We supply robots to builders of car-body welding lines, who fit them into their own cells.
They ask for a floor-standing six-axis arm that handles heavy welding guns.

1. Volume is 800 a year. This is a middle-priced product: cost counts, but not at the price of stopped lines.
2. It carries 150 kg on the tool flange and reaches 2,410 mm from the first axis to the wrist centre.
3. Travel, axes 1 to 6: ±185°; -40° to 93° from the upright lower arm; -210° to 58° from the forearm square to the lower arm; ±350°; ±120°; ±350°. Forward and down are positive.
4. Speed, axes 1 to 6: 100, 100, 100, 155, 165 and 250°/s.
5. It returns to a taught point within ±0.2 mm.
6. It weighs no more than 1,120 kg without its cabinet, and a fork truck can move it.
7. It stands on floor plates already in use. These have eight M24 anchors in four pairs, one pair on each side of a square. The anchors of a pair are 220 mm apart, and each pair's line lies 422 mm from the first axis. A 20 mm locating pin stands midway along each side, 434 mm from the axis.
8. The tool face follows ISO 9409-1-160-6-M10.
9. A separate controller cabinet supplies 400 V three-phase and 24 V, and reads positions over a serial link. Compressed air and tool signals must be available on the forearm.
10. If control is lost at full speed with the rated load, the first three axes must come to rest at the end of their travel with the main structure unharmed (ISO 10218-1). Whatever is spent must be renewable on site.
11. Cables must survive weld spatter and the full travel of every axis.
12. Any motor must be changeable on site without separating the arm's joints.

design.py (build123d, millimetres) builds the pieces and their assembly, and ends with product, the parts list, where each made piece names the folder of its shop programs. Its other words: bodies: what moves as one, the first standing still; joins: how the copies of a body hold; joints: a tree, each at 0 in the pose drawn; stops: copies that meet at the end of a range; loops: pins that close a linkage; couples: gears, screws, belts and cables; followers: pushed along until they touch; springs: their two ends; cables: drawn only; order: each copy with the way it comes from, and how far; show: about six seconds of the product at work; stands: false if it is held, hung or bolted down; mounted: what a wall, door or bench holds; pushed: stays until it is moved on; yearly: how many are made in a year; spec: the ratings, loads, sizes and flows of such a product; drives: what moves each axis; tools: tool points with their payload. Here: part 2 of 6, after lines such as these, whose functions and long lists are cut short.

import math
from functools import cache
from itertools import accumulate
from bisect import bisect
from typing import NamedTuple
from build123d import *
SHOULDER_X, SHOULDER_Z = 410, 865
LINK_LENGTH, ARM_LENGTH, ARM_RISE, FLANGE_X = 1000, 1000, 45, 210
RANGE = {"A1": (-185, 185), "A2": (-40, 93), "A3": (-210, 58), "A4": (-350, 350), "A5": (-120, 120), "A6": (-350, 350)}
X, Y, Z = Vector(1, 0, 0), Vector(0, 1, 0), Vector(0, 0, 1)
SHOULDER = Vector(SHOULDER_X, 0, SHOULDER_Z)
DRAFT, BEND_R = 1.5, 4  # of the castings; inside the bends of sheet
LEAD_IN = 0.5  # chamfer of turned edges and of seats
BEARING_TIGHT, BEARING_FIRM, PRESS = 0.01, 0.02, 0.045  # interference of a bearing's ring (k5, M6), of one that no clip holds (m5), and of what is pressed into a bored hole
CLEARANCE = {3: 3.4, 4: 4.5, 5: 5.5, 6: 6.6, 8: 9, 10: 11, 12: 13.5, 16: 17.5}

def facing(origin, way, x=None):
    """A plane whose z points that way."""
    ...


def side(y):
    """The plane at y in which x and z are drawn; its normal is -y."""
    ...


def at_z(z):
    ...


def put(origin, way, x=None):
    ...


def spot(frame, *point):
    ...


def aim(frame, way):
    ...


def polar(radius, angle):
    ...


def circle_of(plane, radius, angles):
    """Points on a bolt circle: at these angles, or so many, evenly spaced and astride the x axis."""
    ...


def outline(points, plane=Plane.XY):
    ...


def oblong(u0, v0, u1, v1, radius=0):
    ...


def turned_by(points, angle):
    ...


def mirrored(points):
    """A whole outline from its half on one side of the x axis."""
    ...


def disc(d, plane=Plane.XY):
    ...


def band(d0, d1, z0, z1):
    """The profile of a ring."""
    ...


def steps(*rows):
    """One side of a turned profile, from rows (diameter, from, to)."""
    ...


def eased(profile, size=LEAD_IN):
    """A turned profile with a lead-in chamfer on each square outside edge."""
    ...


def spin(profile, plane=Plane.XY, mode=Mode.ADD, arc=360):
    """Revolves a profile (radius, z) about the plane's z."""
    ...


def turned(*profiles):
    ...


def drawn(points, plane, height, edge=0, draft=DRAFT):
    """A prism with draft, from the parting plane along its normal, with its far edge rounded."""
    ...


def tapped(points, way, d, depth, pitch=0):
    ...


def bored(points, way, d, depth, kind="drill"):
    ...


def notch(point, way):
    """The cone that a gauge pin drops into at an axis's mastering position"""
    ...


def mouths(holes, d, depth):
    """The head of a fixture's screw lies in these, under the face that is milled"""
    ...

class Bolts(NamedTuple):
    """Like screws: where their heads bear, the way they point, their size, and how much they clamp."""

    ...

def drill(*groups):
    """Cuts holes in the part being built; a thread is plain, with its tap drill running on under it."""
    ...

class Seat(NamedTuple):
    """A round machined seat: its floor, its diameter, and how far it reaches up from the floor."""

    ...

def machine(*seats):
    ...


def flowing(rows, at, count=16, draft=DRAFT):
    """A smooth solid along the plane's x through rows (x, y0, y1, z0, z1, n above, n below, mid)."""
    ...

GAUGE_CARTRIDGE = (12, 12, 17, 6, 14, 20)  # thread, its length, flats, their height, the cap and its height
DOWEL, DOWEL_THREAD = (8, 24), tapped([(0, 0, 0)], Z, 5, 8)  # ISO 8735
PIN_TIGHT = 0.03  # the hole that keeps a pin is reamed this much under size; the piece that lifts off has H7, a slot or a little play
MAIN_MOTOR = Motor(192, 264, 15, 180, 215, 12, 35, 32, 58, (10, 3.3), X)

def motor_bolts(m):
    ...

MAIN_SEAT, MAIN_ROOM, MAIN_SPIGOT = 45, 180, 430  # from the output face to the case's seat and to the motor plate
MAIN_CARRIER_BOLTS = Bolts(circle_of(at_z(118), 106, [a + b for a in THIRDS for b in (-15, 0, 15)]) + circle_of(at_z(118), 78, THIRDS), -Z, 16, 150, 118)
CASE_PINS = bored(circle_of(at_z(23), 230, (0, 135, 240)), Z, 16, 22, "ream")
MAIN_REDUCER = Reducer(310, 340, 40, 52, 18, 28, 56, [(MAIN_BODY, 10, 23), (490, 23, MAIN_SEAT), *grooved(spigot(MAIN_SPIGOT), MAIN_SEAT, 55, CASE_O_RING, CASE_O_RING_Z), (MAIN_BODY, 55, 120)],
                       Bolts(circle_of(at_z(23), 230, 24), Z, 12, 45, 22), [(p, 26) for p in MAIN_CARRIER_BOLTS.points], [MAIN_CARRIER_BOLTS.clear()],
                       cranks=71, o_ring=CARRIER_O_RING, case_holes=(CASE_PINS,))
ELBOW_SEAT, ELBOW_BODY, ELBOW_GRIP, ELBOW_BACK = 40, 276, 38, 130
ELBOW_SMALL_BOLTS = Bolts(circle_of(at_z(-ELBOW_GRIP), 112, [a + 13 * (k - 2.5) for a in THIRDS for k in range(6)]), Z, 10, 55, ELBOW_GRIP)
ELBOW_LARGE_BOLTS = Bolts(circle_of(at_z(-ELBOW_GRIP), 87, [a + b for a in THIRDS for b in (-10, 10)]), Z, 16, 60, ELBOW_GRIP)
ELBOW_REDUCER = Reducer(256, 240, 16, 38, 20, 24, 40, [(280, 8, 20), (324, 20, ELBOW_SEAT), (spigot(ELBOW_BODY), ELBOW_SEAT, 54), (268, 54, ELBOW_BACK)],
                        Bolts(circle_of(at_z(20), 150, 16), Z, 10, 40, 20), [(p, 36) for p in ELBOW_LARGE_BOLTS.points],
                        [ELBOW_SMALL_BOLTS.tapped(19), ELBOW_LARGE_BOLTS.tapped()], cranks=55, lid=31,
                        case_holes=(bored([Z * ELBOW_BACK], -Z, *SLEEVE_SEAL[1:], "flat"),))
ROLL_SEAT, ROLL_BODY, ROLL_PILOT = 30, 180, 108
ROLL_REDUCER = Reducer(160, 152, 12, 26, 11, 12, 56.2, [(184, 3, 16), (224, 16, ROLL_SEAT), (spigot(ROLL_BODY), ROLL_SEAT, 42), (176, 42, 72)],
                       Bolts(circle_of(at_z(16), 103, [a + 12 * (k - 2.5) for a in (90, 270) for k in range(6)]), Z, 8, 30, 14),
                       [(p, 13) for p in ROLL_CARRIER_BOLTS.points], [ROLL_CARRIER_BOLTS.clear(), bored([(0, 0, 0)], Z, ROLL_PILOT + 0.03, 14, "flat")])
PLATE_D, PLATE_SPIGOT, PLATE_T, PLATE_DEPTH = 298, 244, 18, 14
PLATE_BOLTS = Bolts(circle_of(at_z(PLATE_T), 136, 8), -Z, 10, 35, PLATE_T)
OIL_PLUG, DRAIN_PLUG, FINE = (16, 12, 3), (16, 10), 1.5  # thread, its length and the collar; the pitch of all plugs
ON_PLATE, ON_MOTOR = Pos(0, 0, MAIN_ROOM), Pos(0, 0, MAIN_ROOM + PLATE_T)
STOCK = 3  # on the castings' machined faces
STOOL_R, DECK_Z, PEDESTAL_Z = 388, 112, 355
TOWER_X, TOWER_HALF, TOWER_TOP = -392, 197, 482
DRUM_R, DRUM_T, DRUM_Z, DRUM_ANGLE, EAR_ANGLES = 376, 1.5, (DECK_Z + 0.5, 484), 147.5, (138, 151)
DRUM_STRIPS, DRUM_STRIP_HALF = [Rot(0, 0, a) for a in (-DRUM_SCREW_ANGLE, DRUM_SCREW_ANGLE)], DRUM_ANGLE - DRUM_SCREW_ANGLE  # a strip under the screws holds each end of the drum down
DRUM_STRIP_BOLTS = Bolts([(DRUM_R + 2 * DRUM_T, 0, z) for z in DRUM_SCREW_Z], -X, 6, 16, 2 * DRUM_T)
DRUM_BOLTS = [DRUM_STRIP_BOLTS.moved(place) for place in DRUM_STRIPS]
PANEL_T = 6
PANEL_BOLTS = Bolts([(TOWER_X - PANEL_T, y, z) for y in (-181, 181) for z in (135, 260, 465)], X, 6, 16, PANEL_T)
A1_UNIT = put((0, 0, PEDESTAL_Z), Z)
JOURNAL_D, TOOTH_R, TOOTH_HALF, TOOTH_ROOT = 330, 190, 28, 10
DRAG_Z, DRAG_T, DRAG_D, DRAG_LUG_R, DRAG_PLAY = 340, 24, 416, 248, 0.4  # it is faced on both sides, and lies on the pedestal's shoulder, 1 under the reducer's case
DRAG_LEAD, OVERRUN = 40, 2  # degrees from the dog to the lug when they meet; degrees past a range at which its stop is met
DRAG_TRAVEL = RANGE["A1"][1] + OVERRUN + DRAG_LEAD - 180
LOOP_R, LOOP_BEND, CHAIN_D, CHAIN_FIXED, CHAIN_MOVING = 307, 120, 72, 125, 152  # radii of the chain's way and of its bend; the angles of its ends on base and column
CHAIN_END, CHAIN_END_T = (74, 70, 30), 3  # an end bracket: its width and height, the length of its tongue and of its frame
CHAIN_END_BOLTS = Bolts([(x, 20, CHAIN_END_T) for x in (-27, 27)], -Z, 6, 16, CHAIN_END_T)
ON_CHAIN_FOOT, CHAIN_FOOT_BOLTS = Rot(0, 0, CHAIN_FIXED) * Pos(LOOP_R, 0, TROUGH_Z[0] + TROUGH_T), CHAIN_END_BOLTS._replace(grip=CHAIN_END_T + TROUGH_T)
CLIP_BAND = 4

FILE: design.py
def make_drum():
    """It is thin enough to be sprung open and taken off with the column in place."""
    with BuildPart() as drum:
        spin(oblong(DRUM_R, DRUM_Z[0], DRUM_R + DRUM_T, DRUM_Z[1]), Plane.XY.rotated((0, 0, -DRUM_ANGLE)), arc=2 * DRUM_ANGLE)
        drill(*[bolts.clear(0, 4) for bolts in DRUM_BOLTS])
    return drum.part


def make_drum_strip():
    with BuildPart() as strip:
        spin(oblong(DRUM_R + DRUM_T, DRUM_Z[0], DRUM_R + 2 * DRUM_T, DRUM_Z[1]), Plane.XY.rotated((0, 0, -DRUM_STRIP_HALF)), arc=2 * DRUM_STRIP_HALF)
        drill(DRUM_STRIP_BOLTS.clear(-1))
    return strip.part


ON_PANEL = put((TOWER_X - PANEL_T, 0, 0), -X, -Y)
PANEL = oblong(-193, 118, 193, 480, 6)
BOX_Z, BOX_HALF, BOX_DEPTH, BOX_WALL, LID_T = 366, (150, 80), 78, 6, 2
ON_BOX = ON_PANEL * Pos(0, BOX_Z, 0)
BOX = oblong(-BOX_HALF[0], -BOX_HALF[1], *BOX_HALF, 8)
BOX_WAY = ((-112, 0), 50)  # for the resolver cables
BOX_BOLTS = Bolts([(x, y, BOX_WALL) for x in (-112, 112) for y in (-48, 48)], -Z, 5, 12, BOX_WALL)
LID_GASKET_T, LID_GAP = 2, 1.4  # foam, free and squeezed
LID_BOLTS = Bolts([(x, y, BOX_DEPTH + LID_GAP + LID_T) for x in (-139, 139) for y in (-69, 69)], -Z, 5, 12, LID_GAP + LID_T)
BOARD_HALF, BOARD_T, BOARD_Z = (80, 55), 2, 16
BOARD_BOLTS = Bolts([(x, y, BOARD_Z + BOARD_T) for x in (-75, -24, 24, 75) for y in (-50, 50)], -Z, 3, 8, BOARD_T)
SOCKET_FACE = BOX_HALF[0] - 2.5
DATA_SOCKET = tapped([(SOCKET_FACE, 42, 36)], -X, 25, 9, 1.5)
SERVICE_SOCKET = tapped([(SOCKET_FACE, -40, 22)], -X, 20, 9, 1.5)
SIGNAL_SOCKET = put((SOCKET_FACE, -14, 52), X, Y)
SIGNAL_BOLTS = Bolts([(x, 0, 4) for x in (-29, 29)], -Z, 4, 10, 4)
BOX_HOLES = [BOX_BOLTS.clear(), LID_BOLTS.tapped(), BOARD_BOLTS.tapped(), DATA_SOCKET, SERVICE_SOCKET, SIGNAL_BOLTS.moved(SIGNAL_SOCKET).tapped(8),
             bored([SIGNAL_SOCKET.position], -X, 16, 9), bored([(*BOX_WAY[0], BOX_WALL)], -Z, BOX_WAY[1], BOX_WALL, "flat")]
POWER_SOCKET, POWER_CUTOUT = Pos(30, 175, 0), oblong(-54, -18, 54, 18, 3)  # size 24 B bulkhead housing
POWER_BOLTS = Bolts([(x, y, 5) for x in (-65, 65) for y in (-16, 16)], -Z, 4, 10, 5)
AIR_PORT, AIR_COUPLING = tapped([(135, 225, 0)], -Z, 20, PANEL_T, 1), (20, 10, 27, 9, 22, 42)  # sizes as for the gauge cartridge
PANEL_HOLES = [PANEL_BOLTS.moved(ON_PANEL.inverse()).clear(), BOX_BOLTS.moved(Pos(0, BOX_Z, 0)).tapped(PANEL_T), POWER_BOLTS.moved(POWER_SOCKET).tapped(PANEL_T), AIR_PORT,
               bored([(BOX_WAY[0][0], BOX_Z, 0)], -Z, BOX_WAY[1], PANEL_T)]


def make_connector_panel():
    with BuildPart() as panel:
        extrude(outline(PANEL), -PANEL_T)
        extrude(outline(POWER_CUTOUT).moved(POWER_SOCKET), -PANEL_T, mode=Mode.SUBTRACT)
        drill(*PANEL_HOLES)
    return panel.part


BOX_INSIDE = [(sx * (BOX_HALF[0] - BOX_WALL - 2 - u), sy * (BOX_HALF[1] - BOX_WALL - v), r) for sx, sy in ((1, 1), (-1, 1), (-1, -1), (1, -1))
              for u, v, r in [(0, 14, 3), (12, 14, 6), (12, 0, 3)][::sx * sy]]


def box_body():
    return drawn(BOX, at_z(BOX_DEPTH + 2), -BOX_DEPTH - 2, 2, 1)


def box_room():
    top = at_z(BOX_DEPTH + 2)
    with BuildPart() as room:
        add(drawn(BOX_INSIDE, top, BOX_WALL - BOX_DEPTH - 2, 2, 1))
        extrude(outline(BOX_INSIDE, top), 20)
        for p in BOARD_BOLTS.points:
            spin([(0, 2), (5.5, 2), (4.5, BOARD_Z), (0, BOARD_Z)], facing((*p[:2], 0), Z), Mode.SUBTRACT)
    return room.part


def make_connection_box():
    with BuildPart() as box:
        add(box_body())
        add(box_room(), mode=Mode.SUBTRACT)
        extrude(disc(400, at_z(BOX_DEPTH)), 5, mode=Mode.SUBTRACT)
        extrude(disc(400, facing((SOCKET_FACE, 0, 0), X)), 5, mode=Mode.SUBTRACT)
        drill(*BOX_HOLES)
    return box.part


LID = oblong(-BOX_HALF[0], -BOX_HALF[1], SOCKET_FACE, BOX_HALF[1], 8)


def make_box_lid():
    with BuildPart() as lid:
        extrude(outline(LID, at_z(BOX_DEPTH + LID_GAP)), LID_T)
        drill(LID_BOLTS.clear())
    return lid.part


def make_gasket(points, window, bolts, thickness):
    with BuildPart() as gasket:
        extrude(outline(points) - outline(window), thickness, dir=Z)
        drill(bored([(*p[:2], 0) for p in bolts.points], Z, CLEARANCE[bolts.d], thickness))
    return gasket.part


def make_lid_gasket():
    return make_gasket(LID, BOX_INSIDE, LID_BOLTS, LID_GASKET_T)


def make_converter_board():
    with BuildPart() as board:
        extrude(outline(oblong(-BOARD_HALF[0], -BOARD_HALF[1], *BOARD_HALF)), BOARD_T)
        drill(bored([(*p[:2], 0) for p in BOARD_BOLTS.points], Z, 3.2, BOARD_T))
    return board.part


def make_dust_cap():
    """On the air coupling."""
    d, top = AIR_COUPLING[4:]
    return turned([(0, top), (d / 2 - 0.4, top), (d / 2 - 0.4, top - 16), (d / 2 + 3, top - 16), (d / 2 + 3, top - 4), (d, top - 4), (d, top + 3, 2), (0, top + 3)])


def make_round_socket(thread):
    r = thread / 2
    return turned([(0, -12), (r, -12), (r, 0), (r + 6, 0), (r + 6, 4), (r + 2, 4), (r + 2, 10), (r + 4, 10), (r + 4, 24, 3), (0, 24)])


def make_oblong_socket(length, width, height, bolts):
    """A bulkhead housing with its insert."""
    with BuildPart() as socket:
        extrude(outline(oblong(-length / 2 - 11, -width / 2, length / 2 + 11, width / 2, 4)), bolts.grip)
        extrude(outline(oblong(-length / 2, -width / 2, length / 2, width / 2, 5)), height)
        extrude(outline(oblong(4 - length / 2, 4 - width / 2, length / 2 - 4, width / 2 - 4, 2), at_z(height)), -6, mode=Mode.SUBTRACT)
        drill(bolts.clear())
    return socket.part


# ---------------------------------------------------------------- rotating column
HUB_Z, PLATFORM_Z = PEDESTAL_Z + MAIN_SEAT, PEDESTAL_Z + MAIN_ROOM
TABLE_R, TABLE_Z, TABLE_PARTING, UNDERSIDE_Z = 457, (492, 509), 500, PLATFORM_Z - 14
GATE_Y = 451  # the runner is milled off the far edge
LINK_FACE = -148  # y of the A2 reducer's output
A2_UNIT = put(SHOULDER + Y * LINK_FACE, Y, -X)
RING_R, RING_FRONT = (272, 286), -12  # the rim round the A2 reducer; z as in the reducer
TURNTABLE = [(0, HUB_Z - STOCK), (245, HUB_Z - STOCK), (248, UNDERSIDE_Z - 6), (254, UNDERSIDE_Z), (376, UNDERSIDE_Z), (380, UNDERSIDE_Z - 4), (383, TABLE_Z[0]),
             (TABLE_R - 3, TABLE_Z[0]), (TABLE_R - 0.5, TABLE_Z[0] + 2.5), (TABLE_R, TABLE_PARTING), (TABLE_R - 1, TABLE_Z[1], 4), (400, TABLE_Z[1], 5), (394, PLATFORM_Z, 8),
             (150, PLATFORM_Z), (148, PLATFORM_Z + STOCK), (0, PLATFORM_Z + STOCK)]
GEAR_ROOM = [(0, MAIN_SEAT - 10), (211, MAIN_SEAT - 10), (211, MAIN_SEAT + 14), (218, MAIN_SEAT + 22), (232, MAIN_SEAT + 56), (232, MAIN_ROOM - 23), (224, MAIN_ROOM - 15),
             (165, MAIN_ROOM - 15), (155, MAIN_ROOM - 24), (119, MAIN_ROOM - 24), (119, MAIN_ROOM + 10), (0, MAIN_ROOM + 10)]  # of A1 and of A2
SHOULDER_DRUM = [(0, MAIN_SEAT - STOCK), (247, MAIN_SEAT - STOCK), (250, MAIN_SEAT), (RING_R[0] - 5, MAIN_SEAT), (RING_R[0] - 1, MAIN_SEAT - 4), (RING_R[0], RING_FRONT, 3),
                 (RING_R[1] - 1, RING_FRONT, 3), (RING_R[1], MAIN_SEAT + 16, 12), (248, MAIN_SEAT + 24, 14), (244, MAIN_ROOM, 24), (150, MAIN_ROOM), (148, MAIN_ROOM + STOCK), (0, MAIN_ROOM + STOCK)]
COLLAR = [(0, PLATFORM_Z - 5), (262, PLATFORM_Z - 5), (262, PLATFORM_Z - 0.5), (232.5, PLATFORM_Z - 0.5, 24), (184, 690, 6), (0, 690)]
HUB_PAD, HUB_PAD_ANGLES = oblong(218, -30, 264, 30, 6), (90, 270)  # thick ways in the hub's wall, by which two risers feed its bolt ring
WELL = [(0, PLATFORM_Z + STOCK), (148, PLATFORM_Z + STOCK), (150.5, PLATFORM_Z - 0.5), (213, PLATFORM_Z - 0.5), (217, PLATFORM_Z + 5), (171, 685), (171, 770), (0, 770)]  # round the A1 motor
NECK = [(530, -168, 150, 80, 388, 4, 3, 235), (570, -148, 122, 110, 412, 4, 3, 260), (640, -116, 70, 150, 492, 5, 4, 320), (780, -92, 22, 200, 622, 7, 7, 410)]  # z, y, y, x, x, fullness
NECK_WALL, NECK_WAYS = 14, ([(305, -55), (305, 45)], 70)  # the wall, and the holes of the core's prints
BOX_FACE, COLUMN_WALL = -215, 12
REAR_BOX, REAR_DRAFT = [(-381, 501), (-418, 742, 20), (-41, 742, 24), (-41, 501)], 1
REAR_ROOM = [(-370, PLATFORM_Z, 8), (-400, 726, 8), (-57, 726, 10), (-57, PLATFORM_Z, 8)]
WINDOW = [(-350, 592, 12), (-366, 702, 12), (-82, 702, 12), (-82, 592, 12)]
COVER, COVER_T = [(-366, 574, 6), (-393, 722, 6), (-62, 722, 6), (-62, 574, 6)], 2.5
COVER_BOLTS = Bolts([(x, BOX_FACE - COVER_T, z) for x, z in ((-358, 584), (-379, 711), (-72, 711), (-72, 584))], Y, 6, 12, COVER_T)
HOSE_WAY = ((232, -240), 50)
HARNESS_WAY, MOTOR_WAY = ((-300, 0), 100), (135, 655, 76)  # holes for the cables: up from the base; out to the A1 and A2 motors (angle, height, diameter)
PIVOT, PIVOT_FACE, PIVOT_BOSS, PIVOT_BORE = (-384, 781), -228, 104, (40, 90)
PIVOT_RIB = [(-384, 730), (-384, 800), (-190, 792), (-190, 730)]
WEB, WEB_Y = [(-200, 730), (-200, 792, 20), (-70, 812, 150), (150, 985), (190, 985), (190, 690), (60, 672), (-50, 672), (-50, 730)], (-166, -130)
NOTCH, NOTCH_ANGLE = oblong(402, -24, 480, 24, 8), -57
BRACKET_ANGLE = -47
BRACKET_BOLTS = Bolts([spot(Rot(0, 0, BRACKET_ANGLE), 428, y, TABLE_Z[1] + 24) for y in (0, 56)], -Z, 8, 40, 24)
GAUGE_ANGLE, GAUGE_R, GAUGE_Y = 52, 319, -149  # A2's cartridge looks at the dog's back
SHOULDER_GAUGE = tapped([SHOULDER + Vector(polar(GAUGE_R, GAUGE_ANGLE)[0], GAUGE_Y, polar(GAUGE_R, GAUGE_ANGLE)[1])], -Vector(polar(1, GAUGE_ANGLE)[0], 0, polar(1, GAUGE_ANGLE)[1]), GAUGE_CARTRIDGE[0], 16)
GAUGE_WAY = bored(SHOULDER_GAUGE.points, SHOULDER_GAUGE.way, SHOULDER_GAUGE.core, GAUGE_R - RING_R[0] + 2)
PIVOT_PAD_Z = PIVOT[1] + 56
PIVOT_PAD_HOLE = tapped([(PIVOT[0], -128, PIVOT_PAD_Z)], -Z, 12, 16)
PIVOT_SCREW, PIVOT_SCREW_Y = (8, 35), -208  # keeps the pivot's pin
PIVOT_SCREW_HOLE = tapped([(PIVOT[0], PIVOT_SCREW_Y, PIVOT[1] + PIVOT_BOSS / 2)], -Z, PIVOT_SCREW[0], (PIVOT_BOSS - PIVOT_BORE[0]) / 2 + 1)
BLANKING_PLUG, RING_PLUG_WAY = (16, 12, 19, 6, 18, 8), Vector(polar(1, -31)[0], 0, polar(1, -31)[1])  # sizes as for the gauge cartridge
RING_PLUG = tapped([SHOULDER + Y * -140 + RING_PLUG_WAY * (RING_R[1] - 0.5)], -RING_PLUG_WAY, BLANKING_PLUG[0], RING_R[1] - RING_R[0] + 1, FINE)
ON_CHAIN_HEAD = put((*polar(LOOP_R, CHAIN_MOVING), ON_CHAIN_FOOT.position.Z + 2 * LOOP_BEND + CHAIN_END[0]), -Z, polar(-1, CHAIN_MOVING))
CHAIN_BOSS = oblong(-37, 9, 37, 31, 8)  # under the platform, for the chain's moving end
HUB_DRAIN = tapped([(*polar(246, 240), HUB_Z + 20)], -Vector(polar(1, 240)), DRAIN_PLUG[0], 32, FINE)  # of the oil round A1's reducer, where the chain never lies
SHOULDER_DRAIN = tapped([(SHOULDER_X + 120, -20, SHOULDER_Z - 225)], -X, DRAIN_PLUG[0], 14, FINE)  # at the lowest point of A2's gear room
HOSE_CLIP_BORE, HOSE_R, HOSE_CLIP_ANGLES = 16, 335, (225, 280)  # the air hose is clipped under the platform
HOSE_CLIPS, HOSE_CLIP_BOLT = [put((*polar(HOSE_R, a), UNDERSIDE_Z), -Z, polar(1, a)) for a in HOSE_CLIP_ANGLES], Bolts([(22, 0, CLIP_BAND)], -Z, 6, 12, CLIP_BAND)
# Each stop is a crash buffer, whose steel tube crushes at 72 kN and is renewed after a hit. With the load at full reach and speed A1 brings 3.0 kJ, A2 1.9 and A3 0.8
CRASH_D, CRASH_STUD = 28, (6, 9)  # the stud's thread and length


class Stop(NamedTuple):
    """A block on z = 0 with a buffer's thread in each end. Hardened pins, captive in blind holes, take the blow in shear; the screws only hold it down."""

    size: tuple  # radial, along the circle, high
    bolts: Bolts
    pins: list  # x and y
    pin: tuple  # diameter and length, half of it in the block
    buffer_z: int
    buffer: int  # its length
    splay: int  # the ends lean in by this angle, so that the buffers lie along the circle
    play: float = 0  # of the pins in the block, where two must go in at once

    def plan(self):
        x, y, slope = self.size[0] / 2, self.size[1] / 2, math.tan(math.radians(self.splay))
        return mirrored([(-x, y - x * slope), (x - 2, y + (x - 2) * slope), (x, y - 8)])

    def seats(self):
        return [tapped([(0, s * self.size[1] / 2, self.buffer_z)], Vector(polar(1, s * (self.splay - 90))), CRASH_STUD[0], CRASH_STUD[1] + 1) for s in (1, -1)]

    def holes(self):
        top, head = self.size[2], Vector(self.bolts.points[0]).Z
        return [self.bolts.clear(0, head), self.bolts.sunk(top - head), bored([(*p, 0) for p in self.pins], Z, self.pin[0] + self.play, self.pin[1] / 2 + 1, "ream"), *self.seats()]

    def pad_holes(self):
        return [self.bolts.tapped(), bored([(*p, 0) for p in self.pins], -Z, self.pin[0] - PIN_TIGHT, self.pin[1] / 2 + 1, "ream")]

    def pin_places(self):
        return [Pos(*p, -self.pin[1] / 2) for p in self.pins]

    def struck(self, radius, lead, inner, outer):
        """The outline of a dog or lug about the x axis, from one radius to another, whose flanks meet the buffers squarely when the block stands this angle away."""
        out, along = polar(1, self.splay)[::-1]
        tip = self.buffer + along * self.size[1] / 2 - out * radius
        return mirrored(turned_by([(math.sqrt(r * r - tip * tip), -tip) for r in (inner, outer)], lead - self.splay))


BLOCK = Stop((32, 76, 30), Bolts([(5, 0, 19)], -Z, 10, 40, 19), [(6, -17.5), (6, 17.5)], (12, 50), 16, 45, 14, 0.03)  # of A2
ELBOW_BLOCK = BLOCK._replace(buffer=25)
STOP_R, STOP_Y, DOG_ANGLE, STOP_LEAD = 252, -140, 80, 39  # from the dog to a block at the range's end, with the overrun
# A1's dog hangs under the reducer's flange, on two of its screws and in one of its pin holes
TURN_DOG_R, TURN_DOG_DEPTH = 227, 42
ON_TURN_DOG = A1_UNIT * put((TURN_DOG_R, 0, CASE_PINS.points[0].Z), -Z, X)
CASE_BOLT_PLACES = MAIN_REDUCER.case_bolts.points
DOG_BOLTS = Bolts([p - Z * 25 for p in (CASE_BOLT_PLACES[0], CASE_BOLT_PLACES[-1])], Z, 12, 70, MAIN_REDUCER.case_bolts.grip + 25).moved(ON_TURN_DOG.inverse() * A1_UNIT)
TURN_DOG = Stop((32, 112, TURN_DOG_DEPTH), DOG_BOLTS, [(CASE_PINS.points[0].X - TURN_DOG_R, 0)], (CASE_PINS.d, 40), 27, 70, 22)


def stop_place(centre, radius, angle, y):
    u, v = polar(1, angle)
    return put(Vector(centre) + Vector(radius * u, y, radius * v), -Y, (u, 0, v))


SHOULDER_STOPS = [stop_place(SHOULDER, STOP_R, angle, STOP_Y) for angle in (DOG_ANGLE - RANGE["A2"][1] - STOP_LEAD, DOG_ANGLE - RANGE["A2"][0] + STOP_LEAD)]
CLAMP_AXIS, CLAMP_SPAN, CLAMP_EAR, CLAMP_WIDTH = 56, 57, 16, 38
POST_T = 16
COLUMN_CLAMP = put((152, -378, PLATFORM_Z + POST_T), Z, Y)  # the conduit runs along a clamp's y


def clamp_bolts(length, under=0):
    return Bolts([(x, 0, CLAMP_AXIS + CLAMP_EAR) for x in (-CLAMP_SPAN, CLAMP_SPAN)], -Z, 8, length, CLAMP_AXIS + CLAMP_EAR + under)


POST_BOLTS = clamp_bolts(110, POST_T)
POST = oblong(-70, -20, 70, 20)
COLUMN_SEATS = {name: [Seat(facing(spot(unit, 0, 0, MAIN_SEAT), aim(unit, -Z)), 494, 5), Seat(facing(spot(unit, 0, 0, MAIN_SEAT + 12), aim(unit, -Z)), MAIN_SPIGOT, 12, 1),
                       Seat(facing(spot(unit, 0, 0, MAIN_ROOM), aim(unit, Z)), PLATE_D + 3, 5), Seat(facing(spot(unit, 0, 0, MAIN_ROOM - 25), aim(unit, Z)), PLATE_SPIGOT, 25, 1)]
                for name, unit in (("A1", A1_UNIT), ("A2", A2_UNIT))}
PIVOT_SEATS = [Seat(facing((PIVOT[0], PIVOT_FACE, PIVOT[1]), -Y), PIVOT_BOSS + 6, 5), Seat(facing((PIVOT[0], PIVOT_FACE + PIVOT_BORE[1], PIVOT[1]), -Y), PIVOT_BORE[0] - PRESS, PIVOT_BORE[1], 1)]
COLUMN_HOLES = [*[MAIN_REDUCER.case_bolts.moved(unit).tapped() for unit in (A1_UNIT, A2_UNIT)], *[PLATE_BOLTS.moved(unit * ON_PLATE).tapped(24) for unit in (A1_UNIT, A2_UNIT)],
                COVER_BOLTS.tapped(COLUMN_WALL), BRACKET_BOLTS.tapped(17), POST_BOLTS.moved(COLUMN_CLAMP).tapped(), GAUGE_WAY, SHOULDER_GAUGE, PIVOT_PAD_HOLE, PIVOT_SCREW_HOLE,
                RING_PLUG, CHAIN_END_BOLTS.moved(ON_CHAIN_HEAD).tapped(),
                HUB_DRAIN, bored(SHOULDER_DRAIN.points, -X, 12, 75, "mouth"), SHOULDER_DRAIN, *[HOSE_CLIP_BOLT.moved(p).tapped(9.5) for p in HOSE_CLIPS],
                *[holes.moved(p) for p in SHOULDER_STOPS for holes in BLOCK.pad_holes()]]
FIXTURE_HOLES = [bored(POST_BOLTS.moved(COLUMN_CLAMP).tapped().points, -Z, 6.8, 43),
                 bored(circle_of(facing(SHOULDER + Y * (LINK_FACE + MAIN_SEAT), -Y), 260, (*range(-30, 130, 25), 142)), Y, 8.5, 32)]  # for the fixture
UPRIGHT = Plane((0, 0, 0), x_dir=Z, z_dir=X)  # rows up the column; its y is the product's -y


def neck_rows(wall):
    return [(z + (6 if wall and z < 540 else 0), wall - y1, -wall - y0, x0 + wall, x1 - wall, *rest) for z, y0, y1, x0, x1, *rest in NECK]


def hub_pads():
    return [drawn(HUB_PAD, at_z(UNDERSIDE_Z + 2), HUB_Z + 5 - UNDERSIDE_Z - 2, 0, 1).moved(Rot(0, 0, angle)) for angle in HUB_PAD_ANGLES]

@cache
def column_body():
    # the blends between rear box, neck and drum are left sharp
    with BuildPart() as rear:
        extrude(outline(REAR_BOX, side(0)), -BOX_FACE, both=True, taper=REAR_DRAFT)
        fillet([e for e in rear.edges() if abs(e.center().Y) > 200 and e.center().Z > 515], 9)
        extrude(disc(776, at_z(PLATFORM_Z - 8)), -40, mode=Mode.SUBTRACT)
    with BuildPart() as web:
        extrude(outline(WEB, side(WEB_Y[1])), WEB_Y[1] - WEB_Y[0])
        extrude(disc(PLATE_D + 8), 1000, mode=Mode.SUBTRACT)
    with BuildPart() as column:
        add(rear.part)
        spin(COLLAR)
        add(flowing(neck_rows(0), UPRIGHT, 10, 0))
        spin(TURNTABLE)
        add(hub_pads())
        spin(WELL, mode=Mode.SUBTRACT)
        add(web.part)
        for d, z0, z1 in ((2 * RING_R[0] + 8, RING_FRONT - 60, MAIN_SEAT + 1), (316, MAIN_ROOM - 1, MAIN_ROOM + 60)):
            extrude(disc(d, Plane(A2_UNIT).offset(z0)), z1 - z0, mode=Mode.SUBTRACT)
        spin(SHOULDER_DRUM, Plane(A2_UNIT))
        spin([(0, 0), (PIVOT_BOSS / 2, 0, 8), (PIVOT_BOSS / 2, STOCK - PIVOT_FACE), (0, STOCK - PIVOT_FACE)], facing((PIVOT[0], 0, PIVOT[1]), -Y))
        extrude(outline(oblong(PIVOT[0] - 26, 800, PIVOT[0] + 26, PIVOT_PAD_Z, 4), side(-4)), 150)
        extrude(outline(PIVOT_RIB, side(WEB_Y[1] - 2)), 32)
        extrude(outline(oblong(RING_R[0] + 4 - GAUGE_R, -20, 0, 20, 8)).moved(stop_place(SHOULDER, GAUGE_R, GAUGE_ANGLE, -88)), 75)
        spin([(0, 0), (17, 0, 3), (20, 70), (0, 70)], facing(SHOULDER_DRAIN.points[0], -X))
        for place in SHOULDER_STOPS:
            extrude(outline(oblong(-4, -BLOCK.size[1] / 2, 24, BLOCK.size[1] / 2, 3)).moved(place), STOP_Y - LINK_FACE - MAIN_SEAT - 2)
        add(drawn(CHAIN_BOSS, Plane(ON_CHAIN_HEAD), ON_CHAIN_HEAD.position.Z - UNDERSIDE_Z - 2, 0, -DRAFT))
        add(drawn(oblong(-74, -25, 74, 25, 8), Plane(COLUMN_CLAMP).offset(TABLE_PARTING - PLATFORM_Z - POST_T), PLATFORM_Z - TABLE_PARTING))
        for way in (1, -1):
            add(drawn(NOTCH, at_z(TABLE_PARTING), 20 * way, 0, -2).moved(Rot(0, 0, NOTCH_ANGLE)), mode=Mode.SUBTRACT)
    return column.part


@cache
def column_rooms():
    """The cores: the rear box, the neck under the shoulder, the pivot's bore, the air hose's way and the two gear rooms."""
    with BuildPart() as rear:
        extrude(outline(REAR_ROOM, side(0)), -BOX_FACE - COLUMN_WALL, both=True)
        spin([(0, 520), (238, 520), (182, 692), (182, 740), (0, 740)], mode=Mode.SUBTRACT)
        extrude(outline(WINDOW, side(BOX_FACE + COLUMN_WALL + 1)), COLUMN_WALL + 10)
        extrude(disc(HARNESS_WAY[1], facing((*HARNESS_WAY[0], PLATFORM_Z + 1), -Z)), 40)
        extrude(disc(MOTOR_WAY[2], facing((*polar(160, MOTOR_WAY[0]), MOTOR_WAY[1]), polar(1, MOTOR_WAY[0]))), 60)
    with BuildPart() as neck:
        add(flowing(neck_rows(NECK_WALL), UPRIGHT, 10, 0))
        spin([(0, 520), (238, 520), (182, 692), (182, 800), (0, 800)], mode=Mode.SUBTRACT)
        extrude(disc(492, facing(SHOULDER + Y * 200, -Y)), 400, mode=Mode.SUBTRACT)
        for p in NECK_WAYS[0]:
            extrude(disc(NECK_WAYS[1], facing((*p, PLATFORM_Z + 12), -Z)), 52)
    pivot = Solid.make_cylinder(PIVOT_BORE[0] / 2 - STOCK, 20 - PIVOT_FACE, facing((PIVOT[0], 10, PIVOT[1]), -Y))
    hose = Solid.make_cylinder(HOSE_WAY[1] / 2, 44, facing((*HOSE_WAY[0], PLATFORM_Z + 4), -Z))
    with BuildPart() as hub:
        spin(GEAR_ROOM, Plane(A1_UNIT))
        add(hub_pads(), mode=Mode.SUBTRACT)
    return [rear.part, neck.part, pivot, hose, hub.part, turned(GEAR_ROOM).moved(A2_UNIT)]


def make_column():
    with BuildPart() as column:
        add(column_body())
        add(column_rooms(), mode=Mode.SUBTRACT)
        extrude(disc(400, side(GATE_Y).shift_origin((0, GATE_Y, TABLE_PARTING))), -10, mode=Mode.SUBTRACT)
        machine(*COLUMN_SEATS["A1"], *COLUMN_SEATS["A2"], *PIVOT_SEATS)
        drill(*COLUMN_HOLES, *FIXTURE_HOLES)
    return column.part


FITTING_STEM, FITTING_BALL, FITTING_RISE, FITTING_REACH = 63, 92, 46, 52  # M63 ball-joint conduit fitting with a 45 degree outlet
COLUMN_FITTING = put((-276, BOX_FACE - COVER_T, 655), -Y, Vector(-0.12, 0, -1).normalized())
COVER_HOLES = [COVER_BOLTS.clear(), bored([COLUMN_FITTING.position], Y, FITTING_STEM + 0.5, COVER_T)]


def make_column_cover():
    with BuildPart() as cover:
        extrude(outline(COVER, side(BOX_FACE)), COVER_T)
        drill(*COVER_HOLES)
    return cover.part


ON_BRACKET = Rot(0, 0, BRACKET_ANGLE) * Pos(0, 0, TABLE_Z[1])
GAUGE_BRACKET, GAUGE_BRACKET_T = [(404, -92, 6), (434, -92, 6), (446, -40, 20), (446, 72, 10), (404, 72, 6)], 24
BRACKET_GAUGE = tapped([(419, -74, GAUGE_BRACKET_T)], -Z, GAUGE_CARTRIDGE[0], GAUGE_BRACKET_T)
GAUGE_BRACKET_HOLES = [BRACKET_BOLTS.moved(ON_BRACKET.inverse()).clear(), BRACKET_GAUGE]


def make_gauge_bracket():
    """Holds A1's gauge cartridge."""
    with BuildPart() as bracket:
        extrude(outline(GAUGE_BRACKET), GAUGE_BRACKET_T)
        drill(*GAUGE_BRACKET_HOLES)
    return bracket.part


def make_block(stop):
    with BuildPart() as block:
        extrude(outline(stop.plan()), stop.size[2])
        drill(*stop.holes())
    return block.part


def make_stop_block():
    return make_block(BLOCK)


def make_turn_dog():
    return make_block(TURN_DOG)


def make_buffer(d, length, thread, stud):
    return turned([(0, -stud), (thread / 2, -stud), (thread / 2, 0), (d / 2, 0), (d / 2, length, 3), (0, length)])


def make_crash_buffer(stop):
    return make_buffer(CRASH_D, stop.buffer, *CRASH_STUD)


# The lug's flanks lie as the dog's buffers meet them, and the notch's ends as the tooth does
NOTCH_R = TOOTH_R + 4
DRAG_LUG = [(*p, 3) for p in turned_by(TURN_DOG.struck(TURN_DOG_R, DRAG_LEAD, TOOTH_R, DRAG_LUG_R), 180)]
DRAG_NOTCH = mirrored(turned_by([(2 * NOTCH_R, TOOTH_HALF), (JOURNAL_D / 2 + TOOTH_ROOT - 2, TOOTH_HALF), (JOURNAL_D / 2 - 2 * TOOTH_ROOT - 2, TOOTH_HALF + 3 * TOOTH_ROOT)], DRAG_TRAVEL))
DRAG_HOLES = [bored(circle_of(at_z(z), (DRAG_D + JOURNAL_D) / 4, (75, 135, 225, 285)), way, 8.5, DRAG_T / 2 + 1) for z, way in ((0, Z), (DRAG_T, -Z))]  # for the fixture
DRAG_MOUTH = (14, 7)


def make_drag_ring():
    with BuildPart() as ring:
        extrude(disc(DRAG_D) + outline(DRAG_LUG), DRAG_T, dir=Z)
        extrude(disc(JOURNAL_D + 2 * DRAG_PLAY) + (outline(DRAG_NOTCH) & disc(2 * NOTCH_R)), DRAG_T, dir=Z, mode=Mode.SUBTRACT)
        drill(*DRAG_HOLES, *[mouths(holes, *DRAG_MOUTH) for holes in DRAG_HOLES])
    return ring.part


POST_HOLES = [POST_BOLTS.clear(CLAMP_AXIS + CLAMP_EAR)]


def make_clamp_post():
    with BuildPart() as post:
        extrude(outline(POST), -POST_T)
        drill(*POST_HOLES)
    return post.part


# ---------------------------------------------------------------- link arm
LINK_INNER, LINK_PARTING, LINK_OUTER, LINK_WALL = -200, -215, -345, 19
ALONG_LINK = Plane((0, 0, 0), x_dir=Z, z_dir=-Y)
LINK_WIDTHS = [(-90, 186), (100, 186), (280, 171), (500, 151), (700, 141), (870, 141), (965, 133)]  # z, half width
LINK_FOOT = [(-66, LINK_OUTER - 5), (-82, LINK_PARTING), (-80, LINK_INNER + 5), (-120, LINK_INNER + 5), (-120, LINK_OUTER - 5)]  # z, y of what is cut off its end
HEAD_R, HEAD_OUTER, ELBOW_FACE = 146, -250, -205
ELBOW = Vector(0, 0, LINK_LENGTH)
A3_UNIT = put(ELBOW + Y * ELBOW_FACE, Y, -X)  # in the link arm's frame
A2_IN_LINK = put(Y * LINK_FACE, Y, -X)
SCOOP = [(0, 246), (HEAD_R - 2, 246), (HEAD_R + 25, 252, 40), (275, 355), (0, 355)]  # makes room for the elbow plate
LINK_HEAD = [(0, -ELBOW_FACE - STOCK), (123, -ELBOW_FACE - STOCK), (124, -LINK_INNER - 2), (HEAD_R - 1, -LINK_INNER - 2, 3), (HEAD_R, -LINK_PARTING), (HEAD_R - 2, -HEAD_OUTER, 7), (126, -HEAD_OUTER),
             (124, 240), (0, 240)]
LINK_HUB = [(0, -LINK_FACE - STOCK), (150, -LINK_FACE - STOCK), (151, -LINK_FACE - 6), (168, -LINK_FACE - 6, 4), (172, 178, 10), (211, 180, 5), (213, -LINK_PARTING), (212, 220, 3), (0, 220)]
HUB_RECESS = [(0, 192), (140, 192, 15), (150, 240), (0, 240)]
ROD_PIN, ROD_PIN_D, ROD_PIN_HEAD, LUG_D, LUG_FACE = (-173, -19), 30, 36, 116, -338
CYLINDER_Y, CLEVIS_HALF = -275, 26
SPACER_FACE = CYLINDER_Y + CLEVIS_HALF + 2  # the pin's shoulder holds the eye's bearing against a spacer on this face
KEEPER_SCREW, KEEPER_Y, KEEPER_WAY = (8, 20), -320, Vector(polar(1, 20)[0], 0, polar(1, 20)[1])  # it enters a groove of the pin, from under the lug
ON_KEEPER, KEEPER_GROOVE = put((ROD_PIN[0], KEEPER_Y, ROD_PIN[1]), -KEEPER_WAY), (32, 8.4)
KEEPER_HOLES = [holes.moved(ON_KEEPER) for holes in (bored([Z * LUG_D / 2], -Z, 9, 20, "flat"), tapped([Z * (LUG_D / 2 - 20)], -Z, KEEPER_SCREW[0], 21))]
CLEVIS = [(-260, -130), (-92, -130), (-112, -10, 40), (-125, 72, 25), (-260, 72)]  # the slot for the rod's eye
STOP_LUG = [(-160, 95), (-238, 128, 22), (-226, 190, 40), (-160, 255)]
PLUG_LUG = [(-160, 0), (-218, 0), (-222, 72, 17), (-160, 80)]
HEAD_LUG = [(-125, 864), (-201, 870, 14), (-172, 945, 12), (-125, 960)]
LUG_OUTER = -240
ELBOW_STOP_R, ELBOW_STOP_Y, ELBOW_DOG_ANGLE, ELBOW_STOP_LEAD = 188, -165, 270, 30
# The dogs of A2 and A3 are curved ribs, long in the way of the blow; at the buffers' 72 kN their roots bear 25 and 60 MPa
ON_DOG, DOG_R, DOG_HEIGHT = stop_place((0, 0, 0), 0, DOG_ANGLE, LINK_PARTING + 1), (236, 269), 72
ON_ELBOW_DOG, ELBOW_DOG_R, ELBOW_DOG_HEIGHT = stop_place(ELBOW, 0, ELBOW_DOG_ANGLE, LINK_PARTING + 1), (173, 211), 42
DOG_PLINTH, PLINTH_HEIGHT = oblong(190, -66, 246, 66, 10), 32  # joins A2's dog to the hub
STRIP_PAD, STRIP_Y, STRIP_T = oblong(-74, 436, 74, 584, 16), -350, 8
STRIP_BOLTS = Bolts([(x, STRIP_Y - STRIP_T, z) for x in (-48, 48) for z in (465, 555)], Y, 8, 20, STRIP_T)
CORE_WAYS = [(350, 110), (620, 110)]  # z and diameter of the core's holes in the inner wall
HOSE_HOLE = (-44, -284, 58)  # x, y and diameter of the air hose's way through the link arm
HOSE_BUSH, HOSE_BUSH_Z = (46, HOSE_HOLE[2] + 0.6, 80), (-76, 745)  # bore, outside and length, as moulded
LUG_PLUGS = tapped([(-204, LUG_OUTER, z) for z in (165, 52)], Y, BLANKING_PLUG[0], 15, FINE)
ELBOW_GAUGE_R = 214  # outside the sweep of the stop blocks
ELBOW_GAUGE = tapped([stop_place(ELBOW, ELBOW_GAUGE_R, 212, LUG_OUTER).position], Y, GAUGE_CARTRIDGE[0], LINK_PARTING + 1 - LUG_OUTER)
DOG_DEPTH = GAUGE_Y - LINK_PARTING - 1
SHOULDER_NOTCH = notch((DOG_R[1] - DOG_DEPTH * math.tan(math.radians(DRAFT)), 0, -DOG_DEPTH), -X).moved(ON_DOG)
PLATE_SEAT = ELBOW_FACE - ELBOW_GRIP + 6
HEAD_PILOT = 4  # the head's rim is faced down to this height over its seat, 4 clear of the A3 reducer's case
LINK_SEATS = {"hub": Seat(facing(Y * LINK_FACE, Y), MAIN_REDUCER.output, 6, 1), "rim": Seat(facing(ELBOW + Y * (ELBOW_FACE + HEAD_PILOT), Y), 326, STOCK + 1),
              "head": Seat(facing(ELBOW + Y * ELBOW_FACE, Y), ELBOW_REDUCER.output, HEAD_PILOT, 1), "plate": Seat(facing(ELBOW + Y * PLATE_SEAT, -Y), 258, PLATE_SEAT - HEAD_OUTER, 1),
              "pin": Seat(facing((ROD_PIN[0], SPACER_FACE, ROD_PIN[1]), -Y), ROD_PIN_HEAD - PRESS, SPACER_FACE - LUG_FACE, 1)}
ROD_PIN_HOLE = bored([(ROD_PIN[0], LUG_FACE, ROD_PIN[1])], Y, ROD_PIN_D - PRESS, LINK_INNER - 12 - LUG_FACE, "ream")
HUB_FIXTURE_HOLES = bored(circle_of(side(-178), 194, (240, 300)), -Y, 8.5, 42)  # for the fixture
LINK_HOLES = [MAIN_CARRIER_BOLTS.moved(A2_IN_LINK).tapped(44), ELBOW_SMALL_BOLTS.moved(A3_UNIT).clear(6), ELBOW_LARGE_BOLTS.moved(A3_UNIT).clear(6),
              STRIP_BOLTS.tapped(), LUG_PLUGS, ELBOW_GAUGE, SHOULDER_NOTCH, *KEEPER_HOLES]


def both_ways(points, y, near, far, near_edge=0, far_edge=0):
    """A lug drawn both ways from the parting at y."""
    return [drawn(points, side(y), near, near_edge), drawn(points, side(y), -far, far_edge)]


def cast_dog(place, radii, height, stop, radius, lead):
    with BuildPart() as dog:
        with BuildSketch(Plane(place)) as plan:
            Circle(radii[1])
            Circle(radii[0], mode=Mode.SUBTRACT)
            add(outline(stop.struck(radius, lead - OVERRUN, radii[0] - 20, radii[1] + 40)), mode=Mode.INTERSECT)
            fillet(plan.vertices(), 5)
        extrude(amount=-height, taper=DRAFT)
        fillet(dog.faces().sort_by(Axis.Y)[-1].edges(), 2)
    return dog.part


@cache
def link_body():
    rows = [(z, -w, w, -LINK_INNER, -LINK_OUTER, 4.5, 4, -LINK_PARTING) for z, w in LINK_WIDTHS]
    lug = [(0, -LINK_INNER + 2), (LUG_D / 2 - 1, -LINK_INNER + 2, 4), (LUG_D / 2 + 1, -LINK_PARTING), (LUG_D / 2 - 2, -LUG_FACE, 10), (0, -LUG_FACE)]
    with BuildPart() as link:
        add(flowing(rows, ALONG_LINK))
        extrude(outline([(y, z) for z, y in LINK_FOOT], Plane.YZ), 250, both=True, mode=Mode.SUBTRACT)
        spin(SCOOP, facing(ELBOW, -Y, Z), Mode.SUBTRACT)
        spin(LINK_HEAD, facing(ELBOW, -Y, Z))
        spin(LINK_HUB, facing((0, 0, 0), -Y, -Z))
        spin(lug, facing((ROD_PIN[0], 0, ROD_PIN[1]), -Y))
        for points in (STOP_LUG, PLUG_LUG, HEAD_LUG):
            add(drawn(points, side(LINK_PARTING + 1), LINK_PARTING + 1 - LUG_OUTER, 3))
        add(cast_dog(ON_DOG, DOG_R, DOG_HEIGHT, BLOCK, STOP_R, STOP_LEAD))
        add(drawn(DOG_PLINTH, Plane(ON_DOG), -PLINTH_HEIGHT, 3))
        add(cast_dog(ON_ELBOW_DOG, ELBOW_DOG_R, ELBOW_DOG_HEIGHT, ELBOW_BLOCK, ELBOW_STOP_R, ELBOW_STOP_LEAD))
        add(drawn(STRIP_PAD, side(LINK_OUTER + 14), LINK_OUTER + 14 - STRIP_Y + 2, 0, 8))
    return link.part


@cache
def link_room():
    widths = [(-46, 186), *LINK_WIDTHS[1:5], (890, 140)]
    rows = [(z, LINK_WALL - w, w - LINK_WALL, LINK_WALL - LINK_INNER, -LINK_OUTER - LINK_WALL, 4.5, 5, 245) for z, w in widths]
    with BuildPart() as room:
        add(flowing(rows, ALONG_LINK, 12))
        spin([(0, 200), (170, 200), (170, 229, 4), (296, 355), (0, 355)], facing(ELBOW, -Y, Z), Mode.SUBTRACT)
        spin(HUB_RECESS, facing((0, 0, 0), -Y, -Z))
        extrude(outline(oblong(-200, -200, 200, widths[0][0]), side(LINK_PARTING + 10)), 100, mode=Mode.SUBTRACT)
        extrude(disc(LUG_D - 8, facing((ROD_PIN[0], 0, ROD_PIN[1]), -Y)), 400, mode=Mode.SUBTRACT)
        extrude(outline(CLEVIS, side(CYLINDER_Y)), CLEVIS_HALF, both=True)
        extrude(disc(ROD_PIN_D - 6, facing(ROD_PIN_HOLE.points[0], Y)), ROD_PIN_HOLE.depth - 2)
        for z0, z1 in ((-100, -30), (720, 850)):
            extrude(disc(HOSE_HOLE[2], facing((*HOSE_HOLE[:2], z0), Z)), z1 - z0)
        for z, d in CORE_WAYS:
            extrude(disc(d, facing((0, -230, z), Y)), 45)
    return room.part


def make_link_arm():
    with BuildPart() as link:
        add(link_body())
        add(link_room(), mode=Mode.SUBTRACT)
        extrude(outline(oblong(-90, 420, 90, 600), side(STRIP_Y)), 5, mode=Mode.SUBTRACT)
        machine(*LINK_SEATS.values())
        drill(*LINK_HOLES, ROD_PIN_HOLE, HUB_FIXTURE_HOLES)
    return link.part


def make_hose_bush():
    return turned(eased(band(*HOSE_BUSH[:2], 0, HOSE_BUSH[2]), 2))


ELBOW_PLATE_D, ELBOW_PLATE_T, ELBOW_DISC = 252, 6, (132, 3)
ELBOW_PLATE = eased([(0, 0), *steps((ELBOW_PLATE_D, 0, ELBOW_PLATE_T), (ELBOW_DISC[0], ELBOW_PLATE_T, ELBOW_PLATE_T + ELBOW_DISC[1])), (0, ELBOW_PLATE_T + ELBOW_DISC[1])])
ON_ELBOW_PLATE = A3_UNIT * Pos(0, 0, ELBOW_PLATE_T - ELBOW_GRIP) * Rot(0, 180, 0)
ELBOW_PLATE_HOLES = [bolts.moved(ON_ELBOW_PLATE.inverse() * A3_UNIT).clear(0, ELBOW_PLATE_T) for bolts in (ELBOW_SMALL_BOLTS, ELBOW_LARGE_BOLTS)]


def make_elbow_plate():
    with BuildPart() as plate:
        spin(ELBOW_PLATE)
        drill(*ELBOW_PLATE_HOLES)
    return plate.part


CLAMP_Z = (196, 740)
LINK_CLAMPS = [put((0, STRIP_Y - STRIP_T, z), -Y) for z in CLAMP_Z]
STRIP_CLAMP_BOLTS = clamp_bolts(80)
STRIP_SIDE = [(70, CLAMP_Z[0] - 20, 5), (70, CLAMP_Z[0] + 20, 5), (54, CLAMP_Z[0] + 30, 8), (54, 436, 8), (64, 448, 8), (64, 572, 8), (54, 584, 8), (54, CLAMP_Z[1] - 30, 8),
              (70, CLAMP_Z[1] - 20, 5), (70, CLAMP_Z[1] + 20, 5)]
STRIP = STRIP_SIDE + [(-x, z, r) for x, z, r in STRIP_SIDE[::-1]]
STRIP_HOLES = [STRIP_BOLTS.clear(), *[STRIP_CLAMP_BOLTS.moved(place).tapped(STRIP_T) for place in LINK_CLAMPS]]


def make_conduit_strip():
    with BuildPart() as strip:
        extrude(outline(STRIP, side(STRIP_Y)), STRIP_T)
        drill(*STRIP_HOLES)
    return strip.part


# ---------------------------------------------------------------- forearm
MOTOR_FACE, REAR_PLATE_T, MOTOR_PITCH = -185, 16, 165
ARM_REAR = MOTOR_FACE + REAR_PLATE_T
FORK_REAR = -299  # in the wrist's frame
ARM_FRONT = ARM_LENGTH + FORK_REAR - ROLL_SEAT
ARM_WALL, ARM_DRAFT, TUBE_R = 13, 2.5, 114
ARM_ROWS = [(-150, -205, 292, 104, 6), (-108, -190, 284, 108, 6), (-55, -160, 238, 112, 5), (40, -145, 202, 114, 4.5), (170, -112, 184, 114, 3.6), (320, -82, 170, 114, 2.7),
            (480, ARM_RISE - TUBE_R, ARM_RISE + TUBE_R, TUBE_R, 2), (ARM_FRONT + 8, ARM_RISE - TUBE_R, ARM_RISE + TUBE_R, TUBE_R, 2)]  # x, z, z, half width, fullness
FLANGE_HALF, FLANGE_Z = 110, (-260, 340)
ARM_FLANGE = [(ARM_REAR - 6, FLANGE_Z[0] - 2), (-128, FLANGE_Z[0] - 2, 22), (-116, -200, 40), (-30, -158), (-30, -80), (-128, -80), (-128, FLANGE_Z[1] + 2, 22), (ARM_REAR - 6, FLANGE_Z[1] + 2)]
FLANGE_PADS, FLANGE_PAD_T = [oblong(-166, z, -138, z + 46, 5) for z in (-232, 164)], 5
PAD_HOLES = tapped([((pad[0][0] + pad[2][0]) / 2, -FLANGE_HALF - FLANGE_PAD_T, (pad[0][1] + pad[2][1]) / 2) for pad in FLANGE_PADS], Y, 8, 10)
BEAD_X = 535  # the seam round the tube
ELBOW_SEAT_Y, ELBOW_MOTOR_Y = ELBOW_FACE + ELBOW_SEAT, 125
BARREL = [(0, -ELBOW_MOTOR_Y - STOCK), (128, -ELBOW_MOTOR_Y - STOCK), (134, -112, 10), (166, -100, 20), (170, 0), (165, STOCK - ELBOW_SEAT_Y), (0, STOCK - ELBOW_SEAT_Y)]  # houses the A3 reducer and carries its motor
BARREL_ROOM = [(0, -140), (87, -140), (87, -100, 6), (150, -88, 15), (154, 0), (152, 122, 12), (135, 132, 8), (135, 180), (0, 180)]
BELT_OPENING = oblong(-62, -176, 62, 266, 50)
BULKHEAD = (-105, -84)
# Two capped windows in the far wall let a hook lay each belt on its motor's pulley, and a meter reach its span
BELT_WINDOW_D, BELT_CAP_Y, BELT_CAP_T = 48, 100, 8
BELT_WINDOWS = [Seat(facing((-137, BELT_OPENING[1][0] - 14, z), Y), BELT_WINDOW_D, 72) for z in (140, -95)]
TUBE_BEARING, NEST_BEARING = (80, 100, 10), (50, 65, 7)
TUBE_BEARING_X = BULKHEAD[0] + 1
RETAINER = (6.4, 18, 1.6)  # two washers hold the tube bearing's outer ring
RETAINER_BOLTS = Bolts([(TUBE_BEARING_X - RETAINER[2], 0, ARM_RISE + s * 56) for s in (1, -1)], X, 6, 16, RETAINER[2])
RETAINER_SEATS = [Seat(facing(p, -X), RETAINER[1] + 2, 2) for p in RETAINER_BOLTS.at(RETAINER[2])]
SIDE_PAD, SIDE_Y = [(195, -24, 12), (462, -24, 12), (470, 118, 12), (195, 118, 12)], -122
A3_IN_ARM = put(Y * ELBOW_FACE, Y, -X)
A3_MOTOR = put(Y * ELBOW_MOTOR_Y, Y, -X)
A4_UNIT = put((ARM_LENGTH + FORK_REAR, 0, ARM_RISE), -X, -Y)
WRIST_MOTORS = {name: put((MOTOR_FACE, 0, ARM_RISE + k * MOTOR_PITCH), -X, Z) for name, k in (("A4", -1), ("A5", 1), ("A6", 0))}
REAR_BOLTS = Bolts([(MOTOR_FACE + 9, y, ARM_RISE + z) for y in (-90, 90) for z in (-205, -45, 45, 205)], X, 8, 25, REAR_PLATE_T - 9)
REAR_DOWELS = bored([(ARM_REAR, -90, z) for z in (-110, 210)], X, DOWEL[0] - PIN_TIGHT, DOWEL[1] / 2 + 1, "ream")  # they centre the A6 motor on its shaft
WEIGHT_BOLTS = Bolts([(MOTOR_FACE - 70, y, z) for y in (-45, 45) for z in (-232, 314)], X, 16, 120, 70 + REAR_PLATE_T)
SIDE_PLATE_T, TRAY_T, TRAY_Y, SIDE_SCREWS = 3, 6, 120, ((-87, 190), (85, 184))
SIDE_PLATE_BOLTS = Bolts([(x, SIDE_Y - SIDE_PLATE_T, z) for x, z in SIDE_SCREWS], Y, 8, 16, SIDE_PLATE_T)
TRAY_BOLTS = Bolts([(x, TRAY_Y + TRAY_T, z) for x, z in (*SIDE_SCREWS, (310, 130))], -Y, 8, 20, TRAY_T)
HOSE_BRACKET_T = 4
HOSE_BRACKET_BOLTS = Bolts([(x, SIDE_Y - HOSE_BRACKET_T, z) for x, z in ((356, 24), (457, 105), (452, 22))], Y, 8, 16, HOSE_BRACKET_T)
JUNCTION_X, JUNCTION_Z = 262, 62
JUNCTION = put((JUNCTION_X, SIDE_Y, JUNCTION_Z), -Y)
JUNCTION_BOLTS = Bolts([(x, y, 5) for x, y in ((-42, 38), (42, -38))], -Z, 6, 16, 5)
ARM_FITTING = put((412, SIDE_Y - HOSE_BRACKET_T, 76), -Y, Vector(-0.78, 0, 0.62).normalized())
ARM_WAYS = [(412, 76, 84), (JUNCTION_X, JUNCTION_Z, 40)]  # x, z and diameter of the cable holes behind the fitting and the junction
TOP_WAY, TOP_WAY_Z = ((385, 0), 64), 169  # the cables leave through the top, into their sleeve
ELBOW_STOPS = [stop_place((0, 0, 0), ELBOW_STOP_R, ELBOW_DOG_ANGLE + end + way * ELBOW_STOP_LEAD, ELBOW_STOP_Y) for end, way in zip(RANGE["A3"][::-1], (1, -1))]
STOP_PAD, STOP_PAD_HEIGHT = oblong(-30, -41, 19, 41, 8), 75
GAUGE_RIB, ON_GAUGE_RIB = oblong(-58, -17, 17, 17, 6), stop_place((0, 0, 0), ELBOW_GAUGE_R, 265, -168)  # carries A3's notch

ROLL_GAUGE_AT, GAUGE_LUG = (111, 65), oblong(ARM_FRONT - 18, 94, ARM_FRONT - 1, 126, 4)  # y and z of A4's cartridge from the axis, and its lug on the far side
ROLL_GAUGE = tapped([(ARM_FRONT - 17.5, ROLL_GAUGE_AT[0], ARM_RISE + ROLL_GAUGE_AT[1])], X, GAUGE_CARTRIDGE[0], 16)
GUARD_X = ARM_FRONT - 46  # the floor of the A4 reducer's seat
ARM_SEATS = {"reducer face": Seat(facing(Y * ELBOW_SEAT_Y, -Y), 334, 5), "reducer": Seat(facing(Y * (ELBOW_SEAT_Y + 40), -Y), ELBOW_BODY, 40, 1),
             "motor face": Seat(facing(Y * ELBOW_MOTOR_Y, Y), 266, 5), "motor": Seat(facing(Y * (ELBOW_MOTOR_Y - 6), Y), MAIN_MOTOR.pilot, 6, 1),
             "mouth face": Seat(facing((ARM_FRONT, 0, ARM_RISE), X), 236, 6), "mouth": Seat(facing((GUARD_X, 0, ARM_RISE), X), ROLL_BODY, ARM_FRONT - GUARD_X, 1),
             "bearing": Seat(facing((TUBE_BEARING_X + TUBE_BEARING[2], 0, ARM_RISE), -X), TUBE_BEARING[1], TUBE_BEARING[2] + 1, LEAD_IN)}
ELBOW_MOTOR_BOLTS = motor_bolts(MAIN_MOTOR)._replace(length=40)
ARM_MOUTHS = [mouths(bolts, 18, 5.5) for bolts in (ELBOW_MOTOR_BOLTS.moved(A3_MOTOR).tapped(), WEIGHT_BOLTS.tapped())]
ARM_HOLES = [ELBOW_REDUCER.case_bolts.moved(A3_IN_ARM).tapped(), ELBOW_MOTOR_BOLTS.moved(A3_MOTOR).tapped(31), ROLL_REDUCER.case_bolts.moved(A4_UNIT).tapped(), REAR_BOLTS.tapped(),
             WEIGHT_BOLTS.tapped(52), SIDE_PLATE_BOLTS.tapped(), TRAY_BOLTS.tapped(), HOSE_BRACKET_BOLTS.tapped(), JUNCTION_BOLTS.moved(JUNCTION).tapped(),
             *[holes.moved(p) for p in ELBOW_STOPS for holes in BLOCK.pad_holes()], REAR_DOWELS, RETAINER_BOLTS.tapped(20), PAD_HOLES, notch(ON_GAUGE_RIB.position, Y),
             ROLL_GAUGE, *[bored([(x, SIDE_Y, z)], Y, d, 45, "flat") for x, z, d in ARM_WAYS[1:]]]


def arm_rows(wall):
    return [(x, z0 + wall, z1 - wall, wall - w, w - wall, n, n, 0) for x, z0, z1, w, n in ARM_ROWS]
